Harbour authorities, fish farms, dive schools and university labs need to look at moorings, hulls, nets and intakes without sending a diver. They want a small tethered underwater inspection vehicle that one person can carry, launch from a quay and fly from a surface panel. It needs a camera that looks up and down, its own light, a small gripper for recovering lost objects, and room for an acoustic positioning beacon. It must stay upright by itself. Users move between lakes and the sea, so they must be able to change the trim without tools. Propulsion parts that wear in sand and water should be replaceable without opening the electronics.

The maker sells from a catalogue. It has its own CNC machining, assembly and test tank, and buys in moulding, castings, circuit boards, sheet work, printing, gears, surface treatment and standard marine parts.

| Need | Target or limit |
|---|---|
| Volume | 400 a year |
| Depth, fresh and sea water | 300 m, IP68 |
| Mass in air, with gripper and beacon | 7.5 kg at most |
| Length without loose cables | 475 mm at most |
| Access | passes a 350 mm round opening, beacon fitted |
| Speed ahead | 1.8 m/s |
| Supply, given by the surface panel | 75 V DC, about 400 W continuous, 10 A fuse |
| Tether, given | 8-pin round plug: supply, RS-485, video, one spare pair |
| Accessory outlets | 24 V and 12 V, 30 W each, with RS-485 |
| Beacon, given | 60 mm diameter, 69 mm high, M6 thread in its base |
| Gripper | takes 50 mm objects, holds 2 kg |
| Camera tilt | 160 degrees at least |
| Recovery | hauled up by the tether with the gripper loaded |
| Parts and assembly | under €6,000 |

**Design reasoning**

## What 300 metres and 400 watts ask for

At 300 m the water presses with 30 bar, or 3 MPa, on every wall, window and shaft. Hauling the vehicle out with its load and sea weights puts (7.0 + 2) × 9.81 = 88 N on the tether, and I double that for a snatch. The supply sets how many thrusters there can be. Two main motors at 1.6 A and a vertical one at 0.8 A take 4 A × 75 V = 300 W. Lamps, controls and the two accessory outlets need slightly more than the rest.

A fourth thruster for sideways motion would go past the limit, so the pilot turns and drives instead. Roll and pitch get no thruster either: foam on top and ballast at the bottom hold the vehicle upright.

## Three small hulls instead of one

The main screws stand 169 mm apart, which gives good steering. One round hull holding both motors at that spacing would be about 220 mm in diameter. At 203 mm long it displaces 7.7 litres before its ends are added, so a neutral vehicle would be over 7.5 kg.

Flooded motors outside a single hull would save the shaft seals. But they put 75 V windings in sea water and take nine phase wires through the wall.

I choose a 101.6 mm main tube for the electronics, with a 57.15 mm tube on each side. Each side hull has a dry motor at the back and a lamp in front. Wires cross inside sealed spacers, so they never get wet.

## Walls, windows and holes

The tubes are 6061-T6 in stock sizes, bored and hard anodised. Titanium would resist the sea better, but the cost aim rules it out. The main tube's wall is 4.5 mm in the middle and 3.1 mm at its ends and sealing flats. There the hoop stress is 3 × 50.8 / 3.1 = 49 MPa. The 18.3 mm hole for the vertical thruster raises this locally to an estimated 160 MPa and the smaller holes to 185, against a yield of about 275.

The camera looks through a moulded acrylic hemisphere 5.3 mm thick: 3 × 50.8 / (2 × 5.3) = 14 MPa. The lamp domes see 3 × 28.2 / 4.4 = 19 MPa. Water pressure seats the main domes, so two light rods are enough to hold their retaining rings.

## Thrust through a 4 mm shaft

Each main motor gives 0.3 N m continuously. With a 98 mm screw of 68 mm pitch I expect 42 N standing still and 20 N at 2.1 m/s. The motor's own bearings take the thrust. At double torque that is about 84 N, plus 12.5 mm² × 3 MPa = 37 N of water pressure on the shaft. The total of 121 N is inside their 150 N rating. A 624 bearing near the seal carries the shaft sideways only and lets it slide.

The seal is an oil-filled brass cartridge with a lip seal at each end, pushed in from outside. All three thrusters use the same one. The two main screws are of opposite hand, so their torques cancel.

The screws are moulded in glass-filled nylon, because machining the blades of 1,200 screws a year would cost too much. The nozzles are glass-filled polypropylene, moulded round cast A356 struts. All-plastic nozzles would be cheaper, but the tip gap is under 2 mm at its closest and plastic struts of this section would bend about ten times as far. I accept the casting's cost.

## A vertical jet with a hull underneath

The vertical screw, 64 mm across, runs in a duct through the float. The main tube lies right below it, so a moulded polycarbonate splitter turns the jet out to both sides. Its motor hangs inside the main hull in a turned shield that keeps loose wires off the spinning bell.

## Trim that follows the water

The float is self-skinning foam of 250 kg/m³, moulded in one piece. It crushes at about 45 bar. Two moulded pods under the vehicle have 48 slots for 15 g steel weights, behind finger latches.

Eight weights suit fresh water. In the sea, 6.8 litres gain 6.8 × 0.025 = 0.17 kg of lift. Twelve more weights, at 13 g each in water, take back 0.16 kg. The skid plate is acetal, which weighs little in water.

## Looking and gripping

A small servo tilts the camera through 1:1 gears over 180 degrees. Even if its forty grams lay 20 mm off the axis, they would need only 0.008 N m; the servo gives 0.075 at its peak. A second servo turns the lens to focus.

The gripper's motor drives an M4 screw, which locks itself, so it needs no brake. A sealed 6.35 mm rod works two parallel jaws through links. The sea pushes this rod in with 31.7 mm² × 3 MPa = 95 N. That helps closing and leaves about 105 N of the rated 200 for opening against friction.

With 200 N on the rod and the jaws nearly shut, each jaw presses with 200/2 × 12.2/32 = 38 N. In the V notches, with friction of 0.2, that holds 2 × 38 × 1.41 × 0.2 = 21 N; 2 kg needs 20 N. With the flat faces about 22 mm apart the lever is at its poorest, and bare metal would hold a smooth object with only 2 × 31 × 0.2 = 12 N. So rubber pads are glued into the forked tips of the jaws, where they stand 0.6 mm proud of the metal. With an estimated friction of 0.5 on a wet, smooth surface they hold 2 × 31 × 0.5 = 31 N, before the losses in seal and links. Smooth objects must be taken with the tips, because the faces behind the notches are bare.

## Cables and the pull of the tether

A wire rope from a steel anchor in the skid takes the tether's pull, so the 10 mm cable only carries current and signals. Its cores are potted in a block on the hull. The accessory socket stands on a separate tray and can be changed without cutting that potting. Beacon and gripper plugs stack on it. The gripper cable is tied to a hull rod, out of the port screw's reach.

The power board sits on an aluminium heat sink, bedded in thermal putty against the tube, so the sea cools it. Motors, servos, camera, beacon, connectors, seals and fasteners are bought.

## Building it and opening it again

The side tubes are bolted on first. The vertical thruster, cable block and pressure sensor follow, then the side motors, cones and lamps. Boards slide in on the rear hull ring and the camera on the front one. Domes, seal cartridges, nozzles and screws close the vehicle. Skid, gripper and float come last.

A shaft seal comes out after the propeller and its collet, with the domes left shut.

## Check against the brief

- **Depth, IP68:** to be tested in a pressure chamber. The holes in the main tube, the thin spots beside the side tubes' threads and the lamp domes are the places to watch. So are the vertical motor's bearings, which take 37 N of water pressure on the shaft besides the screw's thrust and have no stated thrust rating; the motor's maker must give one.
- **Mass:** not yet shown. With twelve sea weights it is 6.8 + 0.18 = 7.0 kg of the 7.5 allowed, but gripper and beacon are partly estimated and must be weighed.
- **Length:** met, 420 mm of 475, from the shut jaws to the blanking plug.
- **Opening:** met, 296 mm of 350, with the beacon.
- **Speed:** to be tested. Forty newtons suffice at 1.8 m/s if drag area stays below 40 / (0.5 × 1025 × 1.8²) = 0.024 m².
- **Supply:** not shown. Thrusters 300 W, outlets 60, lamps 34 and controls 12 make 406 W before converter losses. With all thrusters at peak the vehicle draws at least 9.5 A, close to the fuse. The controller must throttle the thrusters to hold the total; that limit isn't in the model yet.
- **Tether and outlets:** met; the converters give 30 W on each rail.
- **Beacon:** met; it stands in a float socket on one M6 screw.
- **Gripper:** opening met at 56 mm for 50. Holding 2 kg is to be tested for ropes and thin bars in the V notches, where the margin is thin, and for smooth objects between the rubber pads. The pads must hold a smooth block 22 mm wide against a pull of 20 N under water. With the losses in seal and links, that takes more friction than 20 / (2 × 31) = 0.32. I expect 0.5, but slime or oil can bring it below the need. A snatch in hauling doubles the need to 39 N, beyond both notches (21 N) and pads (31 N). So the notches need rubber too, and for the pads the motor must close with 200 × 39 / 31 = 252 N plus the losses; its peak is 350.
- **Tilt:** met, 180 degrees for 160. Near straight up or down the retaining ring hides part of the picture.
- **Recovery:** to be tested at 177 N, which passes from the skid through the retaining rings and their rods.
- **Upright, trim without tools:** the latches need no tool. Stability and weight count need a tank test; I expect about 4 degrees nose up in fresh water. All 48 weights together would sink the vehicle in the sea, so the pods must be marked with the right count.
- **Wearing parts:** met for propellers and seals; the propellers come off from outside, and the seals are push-in cartridges. Sand can also groove the shafts under the lips. The two main shafts come out once their cones are unscrewed, with the main hull shut. Missed for the vertical shaft, which is part of the motor inside the main hull: it needs a wear sleeve that changes from outside.
- **Cost at 400 a year:** not costed; a priced parts list with assembly time must be set against the €6,000. Stock tube, one shared cartridge, small servos and moulded shapes serve it; the cast struts work against it.

There is no sacrificial anode. Protection rests on the anodising and on nylon washers under stainless fasteners, so scratches need attention. Whether that lasts in the sea is open: a long salt-water soak must show it, or anodes be added.

design.py (build123d, millimetres) builds the pieces and their assembly, and ends with product, the parts list, where each made piece names the folder of its shop programs. Its other words: bodies: what moves as one, the first standing still; joins: how the copies of a body hold; joints: a tree, each at 0 in the pose drawn; stops: copies that meet at the end of a range; loops: pins that close a linkage; couples: gears, screws, belts and cables; springs: their two ends; cables: drawn only; order: each copy with the way it comes from, and how far; show: about six seconds of the product at work; yearly: how many are made in a year; spec: the ratings, loads, sizes and flows of such a product; drives: what moves each axis; tools: tool points with their payload; balances: it walks, flies, swims or balances; harnesses: wires and cables with their ends, holds and runs, cut to length. Part 1 of 4:

FILE: design.py
"""X points to starboard, y forward, z up; y = 0 is the middle of the main tube."""

from collections import namedtuple
from functools import cache
from itertools import accumulate
from math import atan2, cos, dist, hypot, pi, radians, sin, sqrt, tan

from build123d import *


AXIS_Z, SIDE_X = 93, 84.5  # height of the three hulls; side hulls off the middle
LIFT_Y, POST_Y = 31, -16  # vertical thruster; float screw
SIDES, HANDED = (-1, 1), [(1, "port", -1), (2, "starboard", 1)]
AFT, FORWARD, DOWN = Rot(90, 0, 0), Rot(-90, 0, 0), Rot(180, 0, 0)  # where a piece's own z points
COARSE = {2: 0.4, 2.5: 0.45, 3: 0.5, 4: 0.7, 5: 0.8, 6: 1}
UNC6, UNC8, UNC_QUARTER = (3.5, 0.794), (4.17, 0.794), (6.35, 1.27)  # #6-32, #8-32, 1/4-20
FROM_BASE = (Align.CENTER, Align.CENTER, Align.MIN)

# ---------------------------------------------------------------- Shared features
Turned = namedtuple("Turned", "outside inside")


def turned(outside, inside=()):
    """A round piece from its corners (z, diameter, chamfer, radius of the arc that ends there), both lists with z rising."""
    lines = []
    for corners, toward in ((outside, -1), (inside, 1)):
        corners, line = [(*c, 0, 0)[:4] for c in corners], []
        for k, (z, d, bevel, arc) in enumerate(corners):
            if not bevel:
                line.append((z, d, arc))
                continue
            for n in (k - 1, k + 1):
                zn, dn = corners[n][:2] if 0 <= n < len(corners) else (z, d + toward)
                share = bevel / hypot(zn - z, (dn - d) / 2)
                line.append((z + (zn - z) * share, d + (dn - d) * share, 0))
        lines.append(line)
    return Turned(*lines)


def half_section(piece, plane=Plane.XZ):
    """The sketch that is revolved."""
    (first, *_), (last, *_) = piece.outside[0], piece.outside[-1]
    inside = piece.inside or [(first, 0, 0)]
    back = [(last, inside[-1][1]), *(p[:2] for p in inside[::-1]), (first, inside[0][1]), piece.outside[0][:2]]
    loop = [*piece.outside, *((z, d, 0) for z, d in back)]
    with BuildSketch(plane) as section:
        with BuildLine():
            for (z0, d0, _), (z1, d1, arc) in zip(loop, loop[1:]):
                if arc:
                    RadiusArc((d0 / 2, z0), (d1 / 2, z1), -arc)
                elif dist((z0, d0), (z1, d1)) > 1e-6:
                    Line((d0 / 2, z0), (d1 / 2, z1))
        make_face()
    return section.sketch


def revolved(piece):
    with BuildPart() as part:
        revolve(half_section(piece), Axis.Z)
    return part.part


ALONG_Y = Plane.XY  # a half section in this plane is revolved about y


def groove(z, width, d, root):
    return [(z, d), (z, root), (z + width, root), (z + width, d)]


def thread(size, at, along, length, male=False):
    """A thread that starts at a point; size is a coarse metric diameter, or (diameter, pitch)."""
    d, pitch = size if isinstance(size, tuple) else (size, COARSE[size])
    return {"male": male, "d": d, "pitch": pitch, "from": list(at), "to": [a + b * length for a, b in zip(at, along)]}


def axial(size, z0, z1, male=False):
    return thread(size, (0, 0, z0), (0, 0, 1), z1 - z0, male)


def rod(d, at, along, length, mode=Mode.ADD):
    with Locations(Plane(at, z_dir=along)):
        Cylinder(d / 2, length, align=FROM_BASE, mode=mode)


def taper(d0, d1, at, along, length, mode=Mode.ADD):
    with Locations(Plane(at, z_dir=along)):
        Cone(d0 / 2, d1 / 2, length, align=FROM_BASE, mode=mode)


def holes(d, places, along, depth):
    for at in places:
        rod(d, at, along, depth, Mode.SUBTRACT)


TAP_RUN_OUT = 2  # pitches of core hole past a blind thread


def tapped(threads, blind=True):
    for t in threads:
        way = Vector(t["to"]) - Vector(t["from"])
        rod(t["d"], t["from"], way, way.length, Mode.SUBTRACT)
        if blind:
            rod(t["d"] - t["pitch"], t["to"], way, TAP_RUN_OUT * t["pitch"], Mode.SUBTRACT)


def pilots(screws):
    """Holes for screws that cut their own thread."""
    for t in screws:
        way = Vector(t["to"]) - Vector(t["from"])
        rod(0.8 * t["d"], t["from"], way, way.length + 1, Mode.SUBTRACT)


def block(xs, ys, zs, mode=Mode.ADD):
    with Locations((min(xs), min(ys), min(zs))):
        Box(*(abs(b - a) for a, b in (xs, ys, zs)), align=Align.MIN, mode=mode)


def polar(r, degrees, *z):
    return (r * cos(radians(degrees)), r * sin(radians(degrees)), *z)


def leg(hypotenuse, other):
    return sqrt(hypotenuse**2 - other**2)


def lean(height, degrees):
    return height * tan(radians(degrees))


X, Y, Z = Vector(1, 0, 0), Vector(0, 1, 0), Vector(0, 0, 1)

# ---------------------------------------------------------------- Main hull
HULL_D, HULL_BORE, HULL_END, HULL_SEAL = 101.6, 92.6, 101.6, 95.4
THICK_YS = (-68, 84)  # beyond the seats and ports the wall is thinner
RING_PIN_L, RING_PIN_R, RING_PIN_HOLE, RING_NOTCH = 5, 45.5, 2.9, 3.1  # a pin in each hull ring lies in a notch of the tube, and sets camera and compass level
HULL_MOUTH = [(0, HULL_SEAL + 1.4), (1.6, HULL_SEAL + 1.4), (3.6, HULL_SEAL)]  # the O-ring passes the notch unsqueezed
MAIN_TUBE = turned([(-HULL_END, HULL_D), (HULL_END, HULL_D)],
                   [*((z - HULL_END, d) for z, d in HULL_MOUTH), (THICK_YS[0] - 2, HULL_SEAL), *((y, HULL_BORE) for y in THICK_YS), (THICK_YS[1] + 2, HULL_SEAL),
                    *((HULL_END - z, d) for z, d in HULL_MOUTH[::-1])])
SPACER_Y, SPACER_PITCH, SPACER_W, SPACER_WAY, SPACER_HOLE = 55, 24, 22, 9, 4.4
HULL_SEAT, SIDE_SEAT, SEAT_PLAY = 49.4, 26.2, 0.4  # the milled flats, from each tube's axis
LIFT_FLANGE, LIFT_STEM, LIFT_HOLE = 28, (18, 1), 18.256  # a 23/32 inch hole, in a seat that leaves 3.1 of the wall
BLOCK_SEAT_YS = (-66, -6)
GLAND_Y, PORT_Y, SENSOR_Y, SENSOR_D, GLAND = -26, -53, 66, 25, (12, 1)
STEM_YS, STEM_HOLE = (GLAND_Y, PORT_Y, SENSOR_Y), GLAND[0] + 0.3
SPACER_SCREW_YS = (SPACER_Y - SPACER_PITCH / 2, SPACER_Y + SPACER_PITCH / 2)
HULL_PORTS = [(LIFT_Y, LIFT_HOLE), *((y, STEM_HOLE) for y in STEM_YS)]


def spacer_seat(x, y, way):
    """The flat that a hull spacer lies in, with the holes for its screws and wires."""
    with BuildSketch(Plane((x, y, 0), x_dir=Y, z_dir=way)) as seat:
        SlotCenterToCenter(SPACER_PITCH, SPACER_W + SEAT_PLAY)
    extrude(seat.sketch, 4, mode=Mode.SUBTRACT)
    holes(SPACER_HOLE, [(x, y + s * SPACER_PITCH / 2, 0) for s in SIDES], -way, 6)
    holes(SPACER_WAY, [(x, y, 0)], -way, 6)


def make_main_tube():
    with BuildPart() as tube:
        revolve(half_section(MAIN_TUBE, ALONG_Y), Axis.Y)
        for s in SIDES:
            spacer_seat(s * HULL_SEAT, SPACER_Y, s * X)
        rod(LIFT_FLANGE + SEAT_PLAY, (0, LIFT_Y, HULL_SEAT), Z, 4, Mode.SUBTRACT)
        for y0, y1 in (BLOCK_SEAT_YS, (SENSOR_Y - SENSOR_D / 2, SENSOR_Y + SENSOR_D / 2)):
            block((-HULL_D / 2, HULL_D / 2), (y0 - SEAT_PLAY / 2, y1 + SEAT_PLAY / 2), (HULL_SEAT, HULL_D), Mode.SUBTRACT)
        for y, d in HULL_PORTS:
            holes(d, [(0, y, HULL_D / 2)], -Z, 10)
        holes(RING_NOTCH, [(0, s * HULL_END, HULL_D / 2) for s in SIDES], -Z, 5)
    return tube.part


# Grooves for O-rings AS568-153 (tube) and 152 (dome). Two webs inside carry the camera or the heat sink
RING_FLANGE, RING_SPIGOT, RING_NOSE, RING_BORE, RING_WEB, RING_WINDOW = 3.2, 13, 87, 78, 4, 56
RING_GROOVES = [(-8.8, 3.6, HULL_SEAL - 0.1, 91.3), (4.7, 3.6, RING_NOSE, 83)]
HULL_RING = turned([(-RING_SPIGOT, HULL_SEAL - 0.1, 0.6), *groove(*RING_GROOVES[0]), (0, HULL_SEAL - 0.1), (0, HULL_D, 0.3), (RING_FLANGE, HULL_D, 0.3),
                    (RING_FLANGE, RING_NOSE), *groove(*RING_GROOVES[1]), (10.4, RING_NOSE, 0.6)],
                   [(-RING_SPIGOT, RING_WINDOW - 2), (RING_WEB - RING_SPIGOT, RING_WINDOW - 2), (RING_WEB - RING_SPIGOT, RING_BORE), *groove(-6.5, 7, RING_BORE, 86), (10.4, RING_BORE, 0.5)])
WEB_X, WEB_Z, WEB_HOLE = 10, 32.5, 3.6
WEB_HOLES = [(s * WEB_X, t * WEB_Z) for t in SIDES for s in SIDES]


def make_hull_ring():
    with BuildPart() as ring:
        revolve(half_section(HULL_RING), Axis.Z)
        with BuildSketch(Plane.XY.offset(-RING_SPIGOT)) as window:
            Circle(RING_BORE / 2 - 0.5)
            Rectangle(RING_BORE, RING_WINDOW, mode=Mode.INTERSECT)
            fillet([v for v in window.vertices() if abs(v.Y) > 1], 7)
        extrude(amount=RING_WEB, mode=Mode.SUBTRACT)
        holes(WEB_HOLE, [(x, y, -RING_SPIGOT) for x, y in WEB_HOLES], Z, RING_WEB)
        holes(RING_PIN_HOLE, [(0, RING_PIN_R, 0)], Y, 2 * RING_PIN_L)
    return ring.part


DOME_R, DOME_WALL, DOME_NECK, DOME_FLANGE, DOME_BORE = 50.8, 5.3, 98, 5, RING_NOSE + 0.15
DOME_SEAT = turned([(RING_FLANGE, HULL_D), (DOME_R, HULL_D)], [(RING_FLANGE, DOME_BORE + 1.2), (RING_FLANGE + 1, DOME_BORE), (13, DOME_BORE), (16, 2 * leg(DOME_R - DOME_WALL, 16))])


def make_dome(seat=DOME_SEAT):
    """Its origin is the middle of the sphere."""
    shoulder, inner_r = RING_FLANGE + DOME_FLANGE, DOME_R - DOME_WALL
    neck = DOME_NECK / 2 - lean(5.5, 1)
    with BuildPart() as dome:
        with BuildSketch(Plane.XZ):
            with BuildLine():
                foot = Polyline(*((d / 2, z) for z, d, _ in seat.inside[::-1]), (HULL_D / 2, RING_FLANGE),
                                (HULL_D / 2 - lean(DOME_FLANGE, 1), shoulder), (DOME_NECK / 2, shoulder), (neck, leg(DOME_R, neck)))
                RadiusArc(foot @ 1, (0, DOME_R), -DOME_R)
                Line((0, DOME_R), (0, inner_r))
                RadiusArc((0, inner_r), foot @ 0, inner_r)
            make_face()
        revolve(axis=Axis.Z)
    return dome.part


RETAINER_D, RETAINER_T, RETAINER_Y, RETAINER_FOOT = 105.6, 4.76, HULL_END + RING_FLANGE + DOME_FLANGE, 52
ROD_R, ROD_ANGLES, ROD_D, ROD_BUSH_D, EAR_R = 54.5, (148.5, 328.5), 4, 5, 5
SKID_Z, SKID_T, SKID_SCREW_X, SKID_SCREW_Z, INSULATOR_D = 34, 9.5, 8, 38.5, 4.7


def make_retaining_ring():
    with BuildPart() as ring:
        with BuildSketch() as plate:
            Circle(RETAINER_D / 2)
            Rectangle(RETAINER_FOOT, AXIS_Z - SKID_Z, align=(Align.CENTER, Align.MAX))
            roots, toes = plate.vertices().group_by(Axis.Y)[1::-1]
            fillet(roots, 12)
            fillet([v for v in plate.vertices() if v.Y < toes[0].Y + 1], 4.5)
            spread = atan2(leg(ROD_R, RETAINER_D / 2 - EAR_R), RETAINER_D / 2 - EAR_R) * 180 / pi
            for angle in ROD_ANGLES:
                ear = Vector(polar(ROD_R, angle))
                Polygon((0, 0), polar(RETAINER_D / 2, angle - spread), ear + polar(EAR_R, angle - spread), ear + polar(EAR_R, angle + spread), polar(RETAINER_D / 2, angle + spread), align=None)
                with Locations(ear):
                    Circle(EAR_R)
                    Circle(ROD_BUSH_D / 2 + 0.15, mode=Mode.SUBTRACT)
            Circle(DOME_NECK / 2 + 0.35, mode=Mode.SUBTRACT)
            with Locations(*((s * SKID_SCREW_X, SKID_SCREW_Z - AXIS_Z) for s in SIDES)):
                Circle(INSULATOR_D / 2 + 0.15, mode=Mode.SUBTRACT)
        extrude(amount=RETAINER_T)
    return ring.part


INSULATOR_FLANGE, JAM_NUT, ROD_IN_CAP = 0.8, 2, 4.2
ROD_FRONT = RETAINER_Y + RETAINER_T + INSULATOR_FLANGE + ROD_IN_CAP
ROD_L = round(2 * ROD_FRONT + JAM_NUT)
HULL_ROD = turned([(0, ROD_D, 0.4), (ROD_L, ROD_D, 0.4)])
ROD_THREADS = [axial(ROD_D, 0, 9, male=True), axial(ROD_D, ROD_L, ROD_L - 9, male=True)]


def make_hull_rod():
    return revolved(HULL_ROD)


# ---------------------------------------------------------------- Side hulls
SIDE_D, SIDE_BORE, SIDE_Y, SIDE_L = 57.15, 47.6, 10.8, 82.55
SIDE_SEAL, SIDE_THREAD, MOUNT_DEPTH, LAMP_DEPTH = 53.3, (50, 1), 22.5, 16.5
SIDE_TUBE = turned([(0, SIDE_D), (SIDE_L, SIDE_D)],
                   [(0, SIDE_SEAL + 1.2), (1.2, SIDE_SEAL), (7, SIDE_SEAL), (7, 50), *groove(MOUNT_DEPTH - 2, 2, 50, 50.3)[:3], (MOUNT_DEPTH, SIDE_BORE),
                    (SIDE_L - LAMP_DEPTH, SIDE_BORE), *groove(SIDE_L - LAMP_DEPTH, 2, 50, 50.3)[1:], (SIDE_L - 7, 50), (SIDE_L - 7, SIDE_SEAL), (SIDE_L - 1.2, SIDE_SEAL), (SIDE_L, SIDE_SEAL + 1.2)])
SIDE_TUBE_THREADS = [thread(SIDE_THREAD, (0, 7, 0), Y, MOUNT_DEPTH - 9), thread(SIDE_THREAD, (0, SIDE_L - 7, 0), -Y, LAMP_DEPTH - 9)]


def make_side_tube():
    with BuildPart() as tube:
        revolve(half_section(SIDE_TUBE, ALONG_Y), Axis.Y)
        spacer_seat(SIDE_SEAT, SPACER_Y - SIDE_Y, X)
    return tube.part


SPACER_T = SIDE_X - HULL_SEAT - SIDE_SEAT
FACE_GROOVE_W, FACE_GROOVE_DEPTH, SPACER_SEAL_W = 3.5, 2, 15.6  # for O-rings of 2.62 cord; an AS568-122 lies in it as an oval


def make_hull_spacer():
    with BuildPart() as spacer:
        with BuildSketch():
            SlotCenterToCenter(SPACER_PITCH, SPACER_W)
        extrude(amount=SPACER_T)
        with BuildSketch(Plane.XY, Plane.XY.offset(SPACER_T - FACE_GROOVE_DEPTH)):
            SlotCenterToCenter(SPACER_PITCH, SPACER_SEAL_W + FACE_GROOVE_W)
            SlotCenterToCenter(SPACER_PITCH, SPACER_SEAL_W - FACE_GROOVE_W, mode=Mode.SUBTRACT)
        extrude(amount=FACE_GROOVE_DEPTH, mode=Mode.SUBTRACT)
        holes(SPACER_HOLE, [(s * SPACER_PITCH / 2, 0, 0) for s in SIDES], Z, SPACER_T)
        holes(SPACER_WAY, [(0, 0, 0)], Z, SPACER_T)
    return spacer.part


NUT_PLATE = (33, 12.7, 6)  # its back has the side tube's curve
NUT_PLATE_THREADS = [thread(UNC8, (s * SPACER_PITCH / 2, 0, 0), -Z, NUT_PLATE[2]) for s in SIDES]


def make_nut_plate():
    length, width, height = NUT_PLATE
    with BuildPart() as plate:
        block((-length / 2, length / 2), (-width / 2, width / 2), (-height, 1))
        rod(SIDE_BORE, (-length, 0, -SIDE_BORE / 2), X, 2 * length, Mode.INTERSECT)
        tapped(NUT_PLATE_THREADS, blind=False)
        holes(SPACER_WAY, [(0, 0, 0)], -Z, height)
    return plate.part


# Cone and lamp mount screw into the side tube by the same spigot, on an O-ring AS568-135
SPIGOT_L, SPIGOT_BORE, SPIGOT_GROOVE = 14, 45, (-5, 3.6, SIDE_SEAL - 0.1, 49.2)
SPIGOT = [(-SPIGOT_L, 50, 0.6), *groove(-8.5, 2, 50, 48.4)[:3], (-6.5, SIDE_SEAL - 0.1, 0.3), *groove(*SPIGOT_GROOVE), (0, SIDE_SEAL - 0.1)]
SPIGOT_THREAD = axial(SIDE_THREAD, -SPIGOT_L, -8.5, male=True)
CONE_SHOULDER, CONE_L, CONE_CURVE, CONE_TIP, HUB_D, HUB_L, HUB_THREAD = 89, 148, 606, 18.6, 44, 33.3, (36, 1)
CARTRIDGE_BORE, CARTRIDGE_DEPTH, HARD_COAT = 15.5, 10, 0.04  # the bore is anodised, which keeps the brass off the aluminium, and closes by the coat
BACKING_T = 1.2  # a washer backs the cartridge and its inner seal against 30 bar
BACKING_Z = CONE_L - CARTRIDGE_DEPTH - BACKING_T
BEARING, BEARING_WAY = (4, 13, 5), 10  # 624, close behind the seal
BEARING_Z = BACKING_Z - 0.8 - BEARING[2]
MOUNT_SEAT, CONE_BORED, CONE_DRILLED = 44, 82, [(118, 26), (128, 20)]
CONE = turned([*SPIGOT, (0, SIDE_D), (CONE_SHOULDER, HUB_D, 0, CONE_CURVE), *groove(CONE_SHOULDER, 2, 36, 34.4)[1:], (CONE_SHOULDER + 9, 36, 0.6),
               (CONE_SHOULDER + 9, 33), (CONE_SHOULDER + HUB_L, 29.5), (CONE_L, CONE_TIP)],
              [(-SPIGOT_L, SPIGOT_BORE, 0.8), *groove(3, 28, SPIGOT_BORE, 51.2), (32, SPIGOT_BORE), (35, MOUNT_SEAT), *groove(42, 16, MOUNT_SEAT, 47), (72, MOUNT_SEAT), (CONE_BORED, 41),
               (CONE_BORED, CONE_DRILLED[0][1]), CONE_DRILLED[0], (CONE_DRILLED[0][0], CONE_DRILLED[1][1]), CONE_DRILLED[1], (CONE_DRILLED[1][0], BEARING_WAY),
               (BEARING_Z, BEARING_WAY), (BEARING_Z, BEARING[1] - 0.01), (BACKING_Z, BEARING[1] - 0.01, 0.2), (BACKING_Z, CARTRIDGE_BORE), (CONE_L, CARTRIDGE_BORE, 0.5)])
CONE_THREADS = [SPIGOT_THREAD, axial(HUB_THREAD, CONE_SHOULDER + 9, CONE_SHOULDER + 2, male=True)]


def make_cone():
    return revolved(CONE)


# The motor sits in a cup that screws into the side tube; an O-ring AS568-030 steadies its far end in the cone
MOTOR_D, MOTOR_L, MOTOR_Y, MOTOR_PILOT, MOTOR_PCD, MOTOR_SHAFT = 40, 58, -24, 16, 28, (6, 20)
MOUNT_Y = SIDE_Y + MOUNT_DEPTH
MOUNT_FLOOR, MOUNT_L = MOUNT_Y - MOTOR_Y, MOUNT_Y - MOTOR_Y + 6
MOUNT_D, MOUNT_COLLAR = MOUNT_SEAT - 0.3, 8
MOUNT_GROOVE = (MOUNT_L - 4, 2.4, MOUNT_D, 41.2)
MOTOR_MOUNT = turned([(0, 50, 0.4), (MOUNT_COLLAR, 50, 0.4), (MOUNT_COLLAR, MOUNT_D), *groove(*MOUNT_GROOVE), (MOUNT_L, MOUNT_D, 0.5)],
                     [(0, MOTOR_D + 0.6, 0.6), (MOUNT_FLOOR, MOTOR_D + 0.6), (MOUNT_FLOOR, MOTOR_PILOT), (MOUNT_L, MOTOR_PILOT)])
MOTOR_MOUNT_THREADS = [axial(SIDE_THREAD, 0, MOUNT_COLLAR, male=True)]
MOTOR_SCREWS = [polar(MOTOR_PCD / 2, 45 + 90 * k) for k in range(4)]
MOUNT_HOLES = [*MOTOR_SCREWS, *((s * 16, 0) for s in SIDES)]  # two are for a pin spanner


def make_motor_mount():
    with BuildPart() as mount:
        revolve(half_section(MOTOR_MOUNT), Axis.Z)
        holes(3.4, [(x, y, MOUNT_L) for x, y in MOUNT_HOLES], -Z, MOUNT_L - MOUNT_FLOOR)
    return mount.part


# Drive train: set screws bear on flats of both shafts. The shaft slides in its bearing, and its 60 mm free length takes up 0.1 of offset with 4 N
SHAFT_D, SHAFT_Y, SHAFT_L, FLAT_DEPTH, SHAFT_FLAT = 4, MOTOR_Y - MOTOR_SHAFT[1], 125, 0.5, (6, 14)
COUPLING_D, COUPLING_L, COUPLING_Y, SET_SCREW_ZS = 15.875, 26, -34, (5, 20)
COUPLING = turned([(0, COUPLING_D, 0.4), (COUPLING_L, COUPLING_D, 0.4)], [(0, MOTOR_SHAFT[0]), (11, MOTOR_SHAFT[0]), (11, 5.8), (11.5, 5.8), (11.5, SHAFT_D), (COUPLING_L, SHAFT_D)])
COUPLING_THREADS = [thread(4, (COUPLING_D / 2, 0, z), -X, COUPLING_D / 2 - d / 2 + 2.4) for z, d in zip(SET_SCREW_ZS, (MOTOR_SHAFT[0], SHAFT_D))]


def make_coupling():
    with BuildPart() as coupling:
        revolve(half_section(COUPLING), Axis.Z)
        holes(3.3, [t["from"] for t in COUPLING_THREADS], -X, COUPLING_D)
        tapped(COUPLING_THREADS, blind=False)
    return coupling.part


SHAFT_PLAY = 0.015  # ground to f6 for the bore of the 624, which passes over it with the cone
SHAFT = turned([(0, SHAFT_D - SHAFT_PLAY, 0.3), (SHAFT_L, SHAFT_D - SHAFT_PLAY, 0.5)])


def make_shaft():
    with BuildPart() as shaft:
        revolve(half_section(SHAFT), Axis.Z)
        block((SHAFT_D / 2 - FLAT_DEPTH, SHAFT_D), (-SHAFT_D, SHAFT_D), SHAFT_FLAT, Mode.SUBTRACT)
    return shaft.part


# Cartridge seal: a brass spool with a lip seal at each end. Its oil lies round the waist, in a clear sleeve, and runs through a cross hole
# into the gallery round the shaft, which reaches from seal to seal; a short land backs the outer one. Groove for O-ring AS568-014
CARTRIDGE_D, CARTRIDGE_L, SLEEVE_BORE, SPOOL_IN, SPOOL_BORE = 18.5, 12.8, 14.5, 10, 4.2
LIP_SEAL, OIL_HOLE, OIL_HOLE_Z, WAIST, WAIST_D, GALLERY_D, SEAL_LAND, OIL_LEVEL = (8, 3), 2.5, 4.7, (1.7, 6), 8.4, 5.6, 1, 5.2
SEAL_WASHER, WASHER_SINK, SPOOL_MOUTH = (3.8, 7.9, 1.5), 0.8, (8.6, 1.1)  # swollen by 3 %, the nylon washer still grips the shaft and clears spool and seal
OUTER_SEAL_Z, SPOOL_D = CARTRIDGE_L - SPOOL_MOUTH[1] - LIP_SEAL[1], CARTRIDGE_BORE - HARD_COAT - 0.06
SPOOL_GROOVE = (-6.2, 2.4, SPOOL_D, 12.7)
GALLERY = [(LIP_SEAL[1] - SPOOL_IN, GALLERY_D), (OUTER_SEAL_Z - SEAL_LAND, GALLERY_D), (OUTER_SEAL_Z - SEAL_LAND, SPOOL_BORE), (OUTER_SEAL_Z, SPOOL_BORE)]
SPOOL = turned([(-SPOOL_IN, SPOOL_D, 0.5), *groove(*SPOOL_GROOVE), (0, SPOOL_D), (0, SLEEVE_BORE - 0.06), *groove(*WAIST, SLEEVE_BORE - 0.06, WAIST_D), (CARTRIDGE_L, SLEEVE_BORE - 0.06, 0.4)],
               [(-SPOOL_IN, LIP_SEAL[0], 0.3), (LIP_SEAL[1] - SPOOL_IN, LIP_SEAL[0]), *GALLERY, (OUTER_SEAL_Z, LIP_SEAL[0]),
                (OUTER_SEAL_Z + LIP_SEAL[1] - 0.3, LIP_SEAL[0]), (OUTER_SEAL_Z + LIP_SEAL[1], SPOOL_MOUTH[0]), (CARTRIDGE_L, SPOOL_MOUTH[0])])
SLEEVE = turned([(0, CARTRIDGE_D), (CARTRIDGE_L, CARTRIDGE_D, 0.6)], [(0, SLEEVE_BORE), (CARTRIDGE_L, SLEEVE_BORE, 0.3)])
BACKING = turned([(0, SPOOL_D), (BACKING_T, SPOOL_D)], [(0, SPOOL_BORE), (BACKING_T, SPOOL_BORE)])  # the cartridge's bore centres it, close round the shaft


def make_cartridge_spool():
    with BuildPart() as spool:
        revolve(half_section(SPOOL), Axis.Z)
        holes(OIL_HOLE, [(0, -WAIST_D, OIL_HOLE_Z)], Y, 2 * WAIST_D)
    return spool.part


def make_cartridge_sleeve():
    return revolved(SLEEVE)


def make_backing_washer():
    return revolved(BACKING)


def make_cartridge_oil():
    """Filled by a needle through the outer seal; gel plugs both ends until the shaft goes in. A bubble of a tenth of the room takes up the oil's
    expansion and shows its level; it is drawn as it lies in the rear cartridges."""
    with BuildPart() as oil:
        revolve(half_section(turned(GALLERY, [(GALLERY[0][0], SHAFT_D), (OUTER_SEAL_Z, SHAFT_D)])), Axis.Z)
        add(Pos(0, 0, WAIST[0]) * make_washer(WAIST_D, SLEEVE_BORE, WAIST[1]))
        for s in SIDES:
            rod(OIL_HOLE, (0, s * SPOOL_BORE / 2, OIL_HOLE_Z), s * Y, (WAIST_D - SHAFT_D) / 2)
        block((-SLEEVE_BORE, SLEEVE_BORE), (OIL_LEVEL, SLEEVE_BORE), (0, CARTRIDGE_L), Mode.SUBTRACT)
    return oil.part


# The lock nut draws the slit collet into its cone ring, which shuts it on the shaft; the ring's dogs drive the propeller
COLLET_GAP, COLLET_HEAD, COLLET_CONE, COLLET_SHANK, COLLET_L, COLLET_BORE, COLLET_SLIT = 3.3, 8.95, 8.5, UNC_QUARTER[0], 38.5, 16.5, (0.6, 14)
CONE_RING_Z, CONE_RING_L, PROP_HUB_D, PROP_HUB_L = 1.5, 8, 12, 22
DOG_W, DOG_H, SPANNER = 3, 1.5, 11.1  # a 7/16 inch spanner fits the propeller nuts and the float post
COLLET = turned([(0, COLLET_HEAD), (COLLET_CONE, COLLET_SHANK), (COLLET_L, COLLET_SHANK, 0.6)], [(0, SHAFT_D - 0.02), (COLLET_BORE, SHAFT_D - 0.02), (COLLET_BORE, 3.8), (COLLET_BORE + 0.6, 3.8), (COLLET_BORE + 1.3, 0)])
COLLET_THREADS = [axial(UNC_QUARTER, COLLET_L, COLLET_L - 10, male=True)]
collet_d = lambda z: COLLET_HEAD - (COLLET_HEAD - COLLET_SHANK) * z / COLLET_CONE
CONE_RING = turned([(0, PROP_HUB_D, 0.5), (CONE_RING_L + DOG_H, PROP_HUB_D)], [(0, collet_d(CONE_RING_Z)), (6, collet_d(CONE_RING_Z + 6)), (CONE_RING_L + DOG_H, collet_d(CONE_RING_Z + 6))])


def make_collet():
    width, depth = COLLET_SLIT
    with BuildPart() as collet:
        revolve(half_section(COLLET), Axis.Z)
        block((-width / 2, width / 2), (-COLLET_HEAD, COLLET_HEAD), (0, depth), Mode.SUBTRACT)
    return collet.part


def make_cone_ring():
    with BuildPart() as ring:
        revolve(half_section(CONE_RING), Axis.Z)
        for s in SIDES:
            block((s * DOG_W / 2, s * PROP_HUB_D), (-PROP_HUB_D, PROP_HUB_D), (CONE_RING_L, CONE_RING_L + DOG_H), Mode.SUBTRACT)
    return ring.part


# ---------------------------------------------------------------- Propellers and nozzles
Propeller = namedtuple("Propeller", "d pitch thicknesses hand")
# With 0.3 N m a rear screw gives 42 N at the bollard (2500 rpm) and 20 N at 2.1 m/s (2900 rpm)
PORT_PROP, STARBOARD_PROP = (Propeller(98, 68, (4.6, 3.7, 2.8, 1.9, 1.5, 1.3), hand) for hand in SIDES)
LIFT_PROP = Propeller(64, 44, (2.2, 2.4, 2.2, 1.7, 1.5, 1.3), 1)
BLADES, BLADE_Z, BLADE_EDGE, BLADE_ROOT_R, BLADE_FILLET = 3, 10, 0.9, 4.6, 1
BLADE = [(0, 16, 70), (0.15, 20, 68), (0.38, 20, 62), (0.7, 12, 47), (0.87, 6, 40), (1, 0, 33)]  # share of the span, skew and width in degrees
BLADE_MIDDLE = 18  # the skew at which the screw surface crosses BLADE_Z
GATE_SINK, PROP_GATE_NOTCH = 0.6, 3  # depth and width of the notch that keeps the gate's vestige off the nut


def helix_point(prop, r, angle, rise=0.0):
    """A point on the blades' screw surface; the angle counts toward the leading edge, and z toward the nut."""
    return Vector(polar(r, -prop.hand * angle, BLADE_Z - prop.pitch * (angle - BLADE_MIDDLE) / 360 + rise))


def blade(prop):
    wires, caps = [], []
    for (share, skew, width), thick in zip(BLADE, prop.thicknesses):
        r = BLADE_ROOT_R + share * (prop.d / 2 - BLADE_ROOT_R)
        steep = hypot(1, prop.pitch / (2 * pi * r))
        chord = [k / 3 - 1 for k in range(7)]
        face, back = (Edge.make_spline([helix_point(prop, r, skew + t * width / 2, s * steep * (thick - (thick - BLADE_EDGE) * t * t) / 2) for t in chord], parameters=list(range(7))) for s in SIDES)
        wires.append(Wire([face, Edge.make_line(face @ 1, back @ 1), back, Edge.make_line(back @ 0, face @ 0)]))
        caps.append(Face.make_surface_from_curves(face, back))
    return Solid(Shell([caps[0], *Shell.make_loft(wires).faces(), caps[-1]])).fix()


def propeller(prop):
    one = blade(prop)
    with BuildPart() as part:
        revolve(half_section(turned([(0, PROP_HUB_D - 0.2), (BLADE_Z, PROP_HUB_D), (PROP_HUB_L, PROP_HUB_D - 0.3)])), Axis.Z)
        with PolarLocations(0, BLADES):
            add(one)
        fillet([e for e in part.edges().filter_by(GeomType.BSPLINE) if all(hypot(v.X, v.Y) < PROP_HUB_D / 2 + 0.1 for v in e.vertices())], BLADE_FILLET)
        with BuildSketch(Plane.XZ):
            Trapezoid(DOG_W + 0.3, DOG_H + 0.2, 88, align=(Align.CENTER, Align.MIN))
        extrude(amount=PROP_HUB_D, both=True, mode=Mode.SUBTRACT)
        taper(COLLET_SHANK + 0.5, COLLET_SHANK + 0.1, (0, 0, 0), Z, PROP_HUB_L, Mode.SUBTRACT)
        block((0, PROP_HUB_D), (-PROP_GATE_NOTCH / 2, PROP_GATE_NOTCH / 2), (PROP_HUB_L - GATE_SINK, PROP_HUB_L), Mode.SUBTRACT)
    return part.part


def make_port_propeller():
    return propeller(PORT_PROP)


def make_starboard_propeller():
    return propeller(STARBOARD_PROP)


def make_vertical_propeller():
    return propeller(LIFT_PROP)


NOZZLE_Y, NOZZLE_L = -151, 47
NOZZLE_OUTSIDE = [(59, 7), (56.8, 19), (52.8, 33), (51.1, 42), (50.7, NOZZLE_L)]  # (radius, z) from its widest line to the exit
NOZZLE_INSIDE = [(55.6, 1.4), (54.7, 7), (52.4, 19), (50.1, 33), (49.5, 42), (49.35, NOZZLE_L)]
NOZZLE_LIP = (58.4, 1.4)
STRUTS, STRUT_R, STRUT_END = 4, 54.9, 9  # a strut ends at this radius and z of the nozzle
STRUT_ROOT, HUB_END_D = (17.5, 21), 32.5  # (radius, z) on the hub; from here the struts pass retaining ring, dome and pods all round as the hub is screwed on
HUB_Y = SIDE_Y - CONE_SHOULDER
STRUT_KNEE = HUB_Y - NOZZLE_Y + STRUT_END
SPIDER_AT = Pos(0, 0, NOZZLE_Y - HUB_Y) * Rot(0, 0, 180 / STRUTS)  # in the nozzle
STRUT = [(0, 7, 7.6), (0.6, 5, 5.9), (1, 6.5, 5.8)]  # share of the length, width and radial depth; the cast struts thicken toward their ends
# Each strut ends in a curved shoe, 29 by 10, round which the nozzle is moulded
SHOE, SHOE_ARC = [(56.1, 5), (57.7, 5), (57.9, STRUT_END), (56.7, 15), (55.3, 15), (55.3, STRUT_END)], 30


def make_nozzle(shoes=True):
    with BuildPart() as nozzle:
        with BuildSketch(Plane.XZ):
            with BuildLine():
                Spline(*NOZZLE_OUTSIDE, tangents=((0, 1), (-0.05, 1)))
                Line(NOZZLE_OUTSIDE[-1], NOZZLE_INSIDE[-1])
                Spline(*NOZZLE_INSIDE, tangents=((-0.2, 1), (-0.03, 1)))
                ThreePointArc(NOZZLE_INSIDE[0], ((NOZZLE_LIP[0] + NOZZLE_INSIDE[0][0]) / 2, 0.2), NOZZLE_LIP)
                TangentArc(NOZZLE_OUTSIDE[0], NOZZLE_LIP, tangent=(0, -1))
            make_face()
        revolve(axis=Axis.Z)
        if shoes:
            add(SPIDER_AT * make_nozzle_spider(), mode=Mode.SUBTRACT)
    return nozzle.part


HUB = turned([(0, HUB_D), (HUB_L, HUB_END_D)], [(0, 36), *groove(9.5, 2, 36, 36.3)[:3], (11.5, 33.2), (HUB_L, 29.8)])
HUB_THREADS = [axial(HUB_THREAD, 0, 9.5)]


def make_nozzle_spider(hub=HUB):
    """Hub and struts, of metal in the T6 temper to keep the nozzle off the blades."""
    root, knee = Vector(STRUT_ROOT[0], 0, STRUT_ROOT[1]), Vector(STRUT_R, 0, STRUT_KNEE)
    with BuildPart() as strut:
        for share, width, depth in [(-0.08, *STRUT[0][1:]), *STRUT]:
            with BuildSketch(Plane(root + (knee - root) * share)):
                Ellipse(depth / 2, width / 2)
        loft(ruled=True)
        with BuildSketch(Plane((0, 0, HUB_Y - NOZZLE_Y), x_dir=polar(1, -SHOE_ARC / 2, 0), z_dir=polar(1, -90 - SHOE_ARC / 2, 0))):
            Polygon(*SHOE, align=None)
        revolve(axis=Axis.Z, revolution_arc=SHOE_ARC)
    with BuildPart() as spider:
        revolve(half_section(Turned(hub.outside, [])), Axis.Z)
        with PolarLocations(0, STRUTS):
            add(strut.part)
        revolve(half_section(Turned(hub.inside, [])), Axis.Z, mode=Mode.SUBTRACT)
    return spider.part


# ---------------------------------------------------------------- Lamps
LAMP_Y, LAMP_FLANGE, LAMP_FACE, LAMP_FLOOR, LAMP_SEAL = SIDE_Y + SIDE_L, 2.65, 18.65, 5, 50.7
LAMP_GROOVE = (LAMP_FLANGE + 1.6, 4.5, LAMP_SEAL - 0.1, 45.1)  # for O-ring AS568-224
LAMP_MOUNT = turned([*SPIGOT, (0, SIDE_D), (LAMP_FLANGE, 60), (LAMP_FLANGE, LAMP_SEAL - 0.1), *groove(*LAMP_GROOVE), (LAMP_FACE - 8, LAMP_SEAL - 0.1), *groove(LAMP_FACE - 8, 2, 50, 48.4)[1:], (LAMP_FACE, 50, 0.6)],
                    [(-SPIGOT_L, SPIGOT_BORE, 0.5), (-0.5, SPIGOT_BORE), (2, 40), (LAMP_FACE - LAMP_FLOOR, 40), (LAMP_FACE - LAMP_FLOOR, 0)])
LAMP_SCREWS, LAMP_WAY, LAMP_WAY_AT = [(s * 17, 0) for s in SIDES], 11, (0, 7.5)  # the LED board's socket stands in the way
LAMP_MOUNT_THREADS = [SPIGOT_THREAD, axial(SIDE_THREAD, LAMP_FACE, LAMP_FACE - 6, male=True), *(thread(2.5, (x, y, LAMP_FACE), -Z, LAMP_FLOOR) for x, y in LAMP_SCREWS)]


def make_lamp_mount():
    with BuildPart() as mount:
        revolve(half_section(LAMP_MOUNT), Axis.Z)
        tapped(LAMP_MOUNT_THREADS[2:], blind=False)
        holes(LAMP_WAY, [(*LAMP_WAY_AT, LAMP_FACE)], -Z, LAMP_FLOOR)
    return mount.part


COLLAR_D, COLLAR_L, LAMP_DOME_D, LAMP_DOME_Z, LAMP_DOME_L, LAMP_WALL = 61.5, 18, 56.4, 22.6, 79.6, 4.4
LAMP_DOME = turned([(0, COLLAR_D), (COLLAR_L, COLLAR_D - 2 * lean(COLLAR_L, 1)), (COLLAR_L + 2, LAMP_DOME_D + 0.6), (LAMP_DOME_Z, LAMP_DOME_D)],
                   [(0, LAMP_SEAL + 1.6), (1.4, LAMP_SEAL), (8.2, LAMP_SEAL), (8.6, 50), *groove(16.5, 2, 50, 50.3)[:3], (18.5, LAMP_DOME_D - 2 * LAMP_WALL + 0.3)])
LAMP_DOME_THREADS = [axial(SIDE_THREAD, 8.6, 16.5)]


def make_lamp_dome(skirt=LAMP_DOME):
    with BuildPart() as dome:
        with BuildSketch(Plane.XZ):
            with BuildLine():
                noses = []
                for wall in (0, LAMP_WALL):  # the ellipse starts 4 degrees past its waist, for draft
                    long = (LAMP_DOME_L - LAMP_DOME_Z - wall) / (1 - sin(radians(4)))
                    quarter = Edge.make_ellipse(long, (LAMP_DOME_D / 2 - wall) / cos(radians(4)), start_angle=-86, end_angle=0)
                    noses.append(Location((0, LAMP_DOME_L - wall - long), 90) * quarter)
                add(noses)
                Line(noses[0] @ 1, noses[1] @ 1)
                Polyline(noses[1] @ 0, *((d / 2, z) for z, d, _ in [*skirt.inside[::-1], *skirt.outside[:-1]]), noses[0] @ 0)
            make_face()
        revolve(axis=Axis.Z)
    return dome.part


BOARD_T, LED_BOARD_D, REFLECTOR_H, REFLECTOR_FOOT = 1.6, 42, 11, 3.5
REFLECTOR = turned([(0, 44), (REFLECTOR_H, 44, 0.4)], [(0, 21), (1, 21), (REFLECTOR_H, 41)])


def make_reflector():
    with BuildPart() as reflector:
        revolve(half_section(REFLECTOR), Axis.Z)
        holes(2.7, [(x, y, 0) for x, y in LAMP_SCREWS], Z, REFLECTOR_H)
        holes(5.5, [(x, y, REFLECTOR_FOOT) for x, y in LAMP_SCREWS], Z, REFLECTOR_H)
    return reflector.part


# ---------------------------------------------------------------- Vertical thruster
# The mount passes through the hull's top on an O-ring AS568-017 inside a spacer ring; the motor adapter is its nut
LIFT_SPACER_T, LIFT_SPACER_BORE, LIFT_STEM_D = 1.35, 22.7, LIFT_STEM[0]
LIFT_SPACER = turned([(0, LIFT_FLANGE), (LIFT_SPACER_T, LIFT_FLANGE)], [(0, LIFT_SPACER_BORE), (LIFT_SPACER_T, LIFT_SPACER_BORE)])
LIFT_MOUNT_Z, LIFT_MOUNT_H, LIFT_STEM_L, LIFT_THREAD_Z = AXIS_Z + HULL_SEAT + LIFT_SPACER_T, 7, 13.2, -6.4
SHAFT_WAY = 4.4  # the shoulder round it backs the cartridge and its inner seal
LIFT_MOUNT = turned([(-LIFT_STEM_L, LIFT_STEM_D, 0.6), *groove(LIFT_THREAD_Z, 2, LIFT_STEM_D, LIFT_STEM_D - 1.6), (0, LIFT_STEM_D), (0, LIFT_FLANGE, 0.3), (LIFT_MOUNT_H - 2.5, LIFT_FLANGE), (LIFT_MOUNT_H, 22)],
                    [(-LIFT_STEM_L, SHAFT_WAY), (LIFT_MOUNT_H - CARTRIDGE_DEPTH, SHAFT_WAY), (LIFT_MOUNT_H - CARTRIDGE_DEPTH, CARTRIDGE_BORE), (LIFT_MOUNT_H, CARTRIDGE_BORE, 0.5)])
LIFT_MOUNT_THREADS, LIFT_MOUNT_FLATS = [axial(LIFT_STEM, -LIFT_STEM_L, LIFT_THREAD_Z, male=True)], (24, 1.5)
LIFT_MOTOR_D, LIFT_MOTOR_L, LIFT_MOTOR_Z, LIFT_PILOT, ADAPTER_D, ADAPTER_T, ADAPTER_NECK = 35, 30, 126, 10, 38, 3, 24
ADAPTER_H = AXIS_Z + HULL_BORE / 2 - LIFT_MOTOR_Z
ADAPTER = turned([(0, ADAPTER_D + 0.08, 0.4), (ADAPTER_T, ADAPTER_D + 0.08), (ADAPTER_T, ADAPTER_NECK), (ADAPTER_H, ADAPTER_NECK)],
                 [(0, LIFT_PILOT), (2, LIFT_PILOT), *groove(2, 2, LIFT_STEM_D, LIFT_STEM_D + 0.3)[1:], (ADAPTER_H, LIFT_STEM_D)])
ADAPTER_THREADS = [axial(LIFT_STEM, ADAPTER_H, 4)]
LIFT_SCREWS = [polar(15, 45 + 90 * k) for k in range(4)]
SHIELD_D, SHIELD_L, SHIELD_FLOOR, SHIELD_WAY, LIFT_LEAD_DROP = 41, LIFT_MOTOR_L + ADAPTER_T, -0.6, 7, 4
SHIELD_SLOT = 4.6  # open to the rim, so that the cup passes the leads unbent; the bush then snaps into the round way
SHIELD = turned([(-1.4, SHIELD_D, 0.5), (SHIELD_L, SHIELD_D, 0.3)], [(SHIELD_FLOOR, 0), (SHIELD_FLOOR, ADAPTER_D - 0.8), (LIFT_MOTOR_L, ADAPTER_D - 0.8), (LIFT_MOTOR_L, ADAPTER_D), (SHIELD_L, ADAPTER_D, 0.3)])


def make_vertical_spacer():
    return revolved(LIFT_SPACER)


def make_vertical_mount():
    across, z = LIFT_MOUNT_FLATS
    with BuildPart() as mount:
        revolve(half_section(LIFT_MOUNT), Axis.Z)
        for s in SIDES:
            block((s * across / 2, s * across), (-across, across), (z, LIFT_MOUNT_H), Mode.SUBTRACT)
    return mount.part


def crowned(height):
    """Gives a piece's top the curve of the main tube's bore."""
    rod(HULL_BORE, (0, -HULL_END, height - HULL_BORE / 2), Y, 2 * HULL_END, Mode.INTERSECT)


def make_motor_adapter():
    """Its neck beds in the bore all round, and so can't turn."""
    with BuildPart() as adapter:
        revolve(half_section(ADAPTER), Axis.Z)
        crowned(ADAPTER_H)
        holes(2.7, [(x, y, 0) for x, y in LIFT_SCREWS], Z, ADAPTER_T)
    return adapter.part


def make_motor_shield():
    with BuildPart() as shield:
        revolve(half_section(SHIELD), Axis.Z)
        holes(SHIELD_WAY, [(0, 0, LIFT_MOTOR_L - LIFT_LEAD_DROP)], -X, ADAPTER_D)
        block((-SHIELD_D, 0), (-SHIELD_SLOT / 2, SHIELD_SLOT / 2), (LIFT_MOTOR_L - LIFT_LEAD_DROP, SHIELD_L), Mode.SUBTRACT)
    return shield.part


# ---------------------------------------------------------------- Termination block, float post, thrust splitter
BLOCK_Z, BLOCK_TOP, BLOCK_W, BLOCK_CORNER, TOWER_YS = AXIS_Z + HULL_SEAT, 180, 25, 2.5, (-39, BLOCK_SEAT_YS[1])
# The accessory port's stem passes through a tray of its own, which butts against the block: the block lifts off it with the whip still potted
TRAY_W, TRAY_YS, TRAY_TOP, TRAY_STEP = 31, (-89, TOWER_YS[0] - 0.2), 146.5, 1.6
WHIP_Z, WHIP_D, WHIP_THREAD, WHIP_STEM_L, BOOT_L = 170.4, 10, (12, 1), 7, 18
BLOCK_SEAL_D, GLAND_DEPTH, WELL_D, BLOCK_WELL = 18.2, 7, 10, 33  # O-ring AS568-114
BLOCK_THREADS = [thread(GLAND, (0, GLAND_Y, 0), Z, GLAND_DEPTH), thread(5, (0, POST_Y, BLOCK_TOP - BLOCK_Z), -Z, 13),
                 thread(WHIP_THREAD, (0, TOWER_YS[0], WHIP_Z - BLOCK_Z), Y, WHIP_STEM_L + 2)]


def stem_seal_grooves(*ys):
    with BuildSketch(*(Plane((0, y, 0)) for y in ys)) as rings:
        Circle((BLOCK_SEAL_D + FACE_GROOVE_W) / 2)
        Circle((BLOCK_SEAL_D - FACE_GROOVE_W) / 2, mode=Mode.SUBTRACT)
    extrude(rings.sketch, FACE_GROOVE_DEPTH, mode=Mode.SUBTRACT)


def make_termination_block():
    with BuildPart() as body:
        for width, top in ((TRAY_W, TRAY_TOP), (BLOCK_W, BLOCK_TOP)):
            with BuildSketch(Plane((0, sum(TOWER_YS) / 2, 0))):
                RectangleRounded(width, TOWER_YS[1] - TOWER_YS[0], BLOCK_CORNER)
            extrude(amount=top - BLOCK_Z)
        stem_seal_grooves(GLAND_Y)
        tapped(BLOCK_THREADS)
        holes(WELL_D, [(0, GLAND_Y, 0)], Z, BLOCK_WELL)
    return body.part

def make_port_tray():
    with BuildPart() as tray:
        with BuildSketch(Plane((0, sum(TRAY_YS) / 2, 0))):
            RectangleRounded(TRAY_W, TRAY_YS[1] - TRAY_YS[0], BLOCK_CORNER)
        extrude(amount=TRAY_TOP - BLOCK_Z)
        block((-TRAY_W, TRAY_W), (TRAY_YS[0], BLOCK_SEAT_YS[0]), (0, TRAY_STEP), Mode.SUBTRACT)
        stem_seal_grooves(PORT_Y)
        holes(STEM_HOLE, [(0, PORT_Y, 0)], Z, TRAY_TOP - BLOCK_Z)
    return tray.part


STEM_BORE, STEM_IN = 8, 15  # each stem reaches this far in from the hull's flat
STEM_L = GLAND_DEPTH + STEM_IN
GLAND_STEM = turned([(0, GLAND[0], 0.6), (STEM_L, GLAND[0], 0.6)], [(0, STEM_BORE), (STEM_L, STEM_BORE)])
GLAND_STEM_THREADS = [axial(GLAND, STEM_L, 0, male=True)]


def make_gland_stem():
    return revolved(GLAND_STEM)


CORES_D = 6.5


def make_potting():
    """Poured through the gland stem, with the block upside down, round cores that are etched so that it bonds to their PTFE. Their room is drawn as one hole."""
    with BuildPart() as resin:
        rod(STEM_BORE, (0, 0, -STEM_IN), Z, STEM_L)
        rod(GLAND[0] - GLAND[1], (0, 0, GLAND_DEPTH), Z, TAP_RUN_OUT * GLAND[1])
        rod(WELL_D, (0, 0, GLAND_DEPTH), Z, BLOCK_WELL - GLAND_DEPTH)
        holes(CORES_D, [(0, 0, WHIP_Z - BLOCK_Z)], -Z, WHIP_Z - BLOCK_Z + STEM_IN)
        holes(WHIP_THREAD[0], [(0, 0, WHIP_Z - BLOCK_Z)], -Y, GLAND[0])
    return resin.part


SADDLE_D, SADDLE_T = 22, 4  # gives a gland nut a flat seat in the round bore
GLAND_SADDLE = turned([(0, SADDLE_D), (SADDLE_T, SADDLE_D)], [(0, STEM_HOLE), (SADDLE_T, STEM_HOLE)])


def make_gland_saddle():
    with BuildPart() as saddle:
        revolve(half_section(GLAND_SADDLE), Axis.Z)
        crowned(SADDLE_T)
    return saddle.part


SPLITTER_BOSS = (17, 4)
POST_Z, POST_TOP, POST_D, POST_COLLAR = BLOCK_TOP + SPLITTER_BOSS[1], 201, 10.8, (14, 4)
POST_H = POST_TOP - POST_Z
POST = turned([(-14.5, 5, 0.5), *groove(-2, 2, 5, 3.9)[:3], (0, POST_COLLAR[0]), (POST_COLLAR[1], POST_COLLAR[0], 0.3), (POST_COLLAR[1], POST_D), (POST_H, POST_D, 0.4)],
              [(POST_H - 16.4, 0), (POST_H - 15.5, 5.1), (POST_H - 13, 5.1), (POST_H - 13, UNC_QUARTER[0]), (POST_H, UNC_QUARTER[0])])
POST_THREADS = [axial(5, -14.5, -2, male=True), axial(UNC_QUARTER, POST_H, POST_H - 13)]


def make_float_post():
    with BuildPart() as post:
        revolve(half_section(POST), Axis.Z)
        for s in SIDES:
            block((s * SPANNER / 2, s * SPANNER), (-SPANNER, SPANNER), (0.8, POST_H), Mode.SUBTRACT)
    return post.part


# The splitter's underside: heights at these distances from the middle, at each y
SPLITTER_WALL, SPLITTER_XS = 1.6, (0, 8, 14.5, 18.5, 22.5, 30, 46, 70, 90, 102, 111)
SPLITTER_SKIRT = (134, 127, 122.6, 117.6, 108)
SPLITTER_HUMP = {-44: (181, 181, 179, 166, 152, 142), -26: (181, 181, 179.5, 166, 152, 142), -8: (180.6, 180.6, 179.5, 166, 152, 142), 10: (173, 172, 168, 160, 152, 143),
                 28: (163.5, 162.4, 158.8, 155, 151, 143), 46: (157, 156.2, 154.6, 152, 149, 142), 64: (153.6, 153, 152, 149, 146, 141), 82: (150.5, 149.8, 148.4, 146.5, 144, 139.5)}
SPLITTER_PLAN = [(0, 78), (24, 78), (42, 60), (106, 56), (106, -30), (62, -24), (28, -27), (0, -27)]
SPLITTER_BLISTER, BLISTER_R = (19, 60, 137), 13
SPLITTER_GATE, GATE_PAD_D = (10, POST_Y, POST_Z), 5  # a pad joined to the boss takes the gate, clear of the float post's collar


def splitter_form(wall=0.0):
    """All that lies under the splitter; with its wall, the splitter too."""
    wires = []
    for y, hump in SPLITTER_HUMP.items():
        half = list(zip(SPLITTER_XS, (*hump, *SPLITTER_SKIRT)))
        line = inset([*((-x, z) for x, z in half[:0:-1]), *half], -wall, closed=False)
        knots = [0, 8, 15, 25, 36, 48, 66, 91, 111, 124, 137]
        curve = Edge.make_spline([Vector(x, y, z) for x, z in line], parameters=[*(-k for k in knots[:0:-1]), *knots])
        wires.append(Wire([curve, *Polyline(curve @ 1, (130 + wall, y, 90), (-130 - wall, y, 90), curve @ 0).edges()]))
    x, y, z = SPLITTER_BLISTER
    return Solid.make_loft(wires) + [Solid.make_sphere(BLISTER_R + wall, Plane((s * x, y, z), x_dir=-Z, z_dir=Y)) for s in SIDES]


def make_splitter():
    outer, inner = splitter_form(SPLITTER_WALL), splitter_form()
    with BuildPart() as splitter:
        with BuildSketch(Plane.XY.offset(100)) as plan:
            Polygon(*[p for p in mirrored(SPLITTER_PLAN) if p[0]][::-1], align=None)
            fillet(plan.vertices(), 5)
        extrude(amount=100)
        add(outer, mode=Mode.INTERSECT)
        rod(GATE_PAD_D, SPLITTER_GATE, -Z, SPLITTER_BOSS[1])
        add(inner, mode=Mode.SUBTRACT)
        rod(SPLITTER_BOSS[0], (0, POST_Y, BLOCK_TOP), Z, SPLITTER_BOSS[1])
        holes(5.4, [(0, POST_Y, BLOCK_TOP)], Z, SPLITTER_BOSS[1])
        holes(CARTRIDGE_D + 2, [(0, LIFT_Y, 150)], Z, 30)
    return splitter.part


# ---------------------------------------------------------------- Float
# Half outlines are (x, y) from nose to tail; profiles are (y, z) from tail to nose.
FLOAT_BOTTOM, TROUGH_Z = 112, 211
SPINE_PLAN = [(0, 115), (21, 110), (34, 99), (43, 82), (61, 39), (67, 8), (65, -25), (58, -75), (53, -104), (41, -156), (34, -172), (20, -180), (0, -181.5)]
SPINE_PLAN_Z, SPINE_DRAFT, SPINE_CROWN, SPINE_EDGE = 180, 6, 190, 10
SPINE_TOP = [(-200, 209), (-152, 216), (-75, 222), (8, 226), (36, 223), (70, 212), (88, 201), (105, 187), (135, 155)]
WING_PLAN = [(20, 98), (44, 97), (70, 93), (112, 83), (126, 77), (132, 66), (133, 44), (132, 15), (128, -9), (122, -36), (112, -59), (97, -77), (80, -95), (58, -110), (20, -122)]
WING_DRAFT, WING_EDGE, WING_ROOT, RIM_EDGE = 8, 10, 7, 3
WING_TOP = {10: [(-135, 187), (-80, 204), (15, 216), (50, 205), (90, 171), (116, 138)],
            71: [(-135, 159), (-75, 175), (15, 184), (42, 179), (76, 157), (110, 116)],
            145: [(-135, 124), (-70, 137), (15, 145), (35, 144), (60, 135), (104, 96)]}
BELLY_RAMP = [(0, -115, -96), (55, -106, -82), (94, -88, -59), (122, -70, -37), (170, -40, -3)]  # x, y at its top, y at its foot
TAIL_UNDER = [(-230, 180), (-125, 168)]
TROUGH_PLAN = [(0, 62), (20, 55), (30, 34), (30, 0), (30, -64), (29.5, -110), (29.5, -135), (21, -157), (0, -165)]
SHELF = [(74, 3), (93, 3), (93, -58), (64, -80)]  # shallow flat on each wing
PLENUM_PLAN = [(27, 84), (48, 66), (124, 62), (123, 10), (112, -37), (30, -37)]  # the jet's way out
PLENUM_ROOF = {-45: (166, 146, 128), 20: (176, 154, 136), 50: (172, 150, 134), 90: (159, 132, 120)}  # heights at PLENUM_XS, at each y
PLENUM_XS = (26, 68, 112)
DUCT_D, SOCKET_D, SOCKET_Z, SOCKET_YS = 66, 52, 197, (-64, -135)
TAIL_SOCKET_D, TAIL_SOCKET_Z, TAIL_Y = 22, 192, -180.2
TAIL_VENT_D, TAIL_VENTS = 5, [(0, 31), (8, 10)]  # flood the tail socket from the rear top socket: height over its axis, and depth
CHANNEL = (60, (-147, -20), 177)  # width, ends and roof of the way for whip and plugs; both top sockets flood from it
TOWER_ROOM = (56, (-47, 15), POST_Z + POST_COLLAR[1] + 0.6)
ROOM_DRAFT, TOWER_DRAFT = 2, 5  # at the corners; the tower's room opens into the duct, where the mould's halves shut on its wall
SADDLES, FLOAT_NIP = [(-52, -44), (68, 78)], 0.3  # the screw draws the float down onto the cones and side tubes here
SCREW_ROOM = (33, (SOCKET_YS[0] - 16.5, GLAND_Y), 186)  # for the beacon's screw and the whip's penetrator
SCREW_RECESS_W, SOCKET_HOLE, SOCKET_RECESS, SHELF_DEPTH = 26, 14, (25, 1.5), 1.2
SOCKET_RIBS, SOCKET_RIB, SOCKET_CLEAR = 4, (5, 3.5), 50  # ribs in each top socket, their diameter and height, and the room between them
FOAM_DENSITY = 250  # kg/m3; it crushes at about 45 bar


def mirrored(half):
    """A closed outline from its right half."""
    return [*half, *((-x, y) for x, y in half[::-1] if x)]


def inset(points, by, closed=True):
    """A clockwise outline moved inward."""
    out, last = [], len(points) - 1
    for k, point in enumerate(points):
        before, after = (k - 1, (k + 1) % len(points)) if closed else (max(k - 1, 0), min(k + 1, last))
        way = sum((v.normalized() for v in (Vector(point) - Vector(points[before]), Vector(points[after]) - Vector(point)) if v.length), Vector()).normalized()
        out.append((point[0] + way.Y * by, point[1] - way.X * by))
    return out


def drafted(points, level, z0, z1, draft, closed=True):
    """An upright body with a smooth outline, which has these points at z = level and leans in by the draft."""
    ring = [*points, points[0]] if closed else points
    knots = [0, *accumulate(dist(a, b) for a, b in zip(ring, ring[1:]))]
    wires = []
    for z in (z0, z1):
        moved = [Vector(x, y, z) for x, y in inset(points, (z - level) * tan(radians(draft)), closed)]
        curve = Edge.make_spline(moved, periodic=closed, parameters=knots)
        wires.append(Wire([curve] if closed else [curve, Edge.make_line(moved[-1], moved[0])]))
    return Solid.make_loft(wires, ruled=True)


def on(edges, *bodies):
    """The edges that lie on the skin of each of the bodies."""
    skins = [b.shell() for b in bodies]
    return [e for e in edges if all(s.distance_to(e @ 0.4) < 0.01 for s in skins)]


@cache
def float_belly():
    """All that lies under the float's rim and tail."""
    wires = []
    for x, top, foot in [*((-x, a, b) for x, a, b in BELLY_RAMP[:0:-1]), *BELLY_RAMP]:
        (y0, z0), (y1, z1) = TAIL_UNDER
        with BuildSketch(Plane.YZ.offset(x)) as side:
            Polygon((y0, 70), (160, 70), (160, FLOAT_BOTTOM), (foot, FLOAT_BOTTOM), (top, z0 + (z1 - z0) * (top - y0) / (y1 - y0)), (y0, z0), align=None)
            fillet([v for v in side.vertices() if y0 < v.X < 160], 12)
        wires.append(side.sketch.wire())
    return Solid.make_loft(wires)
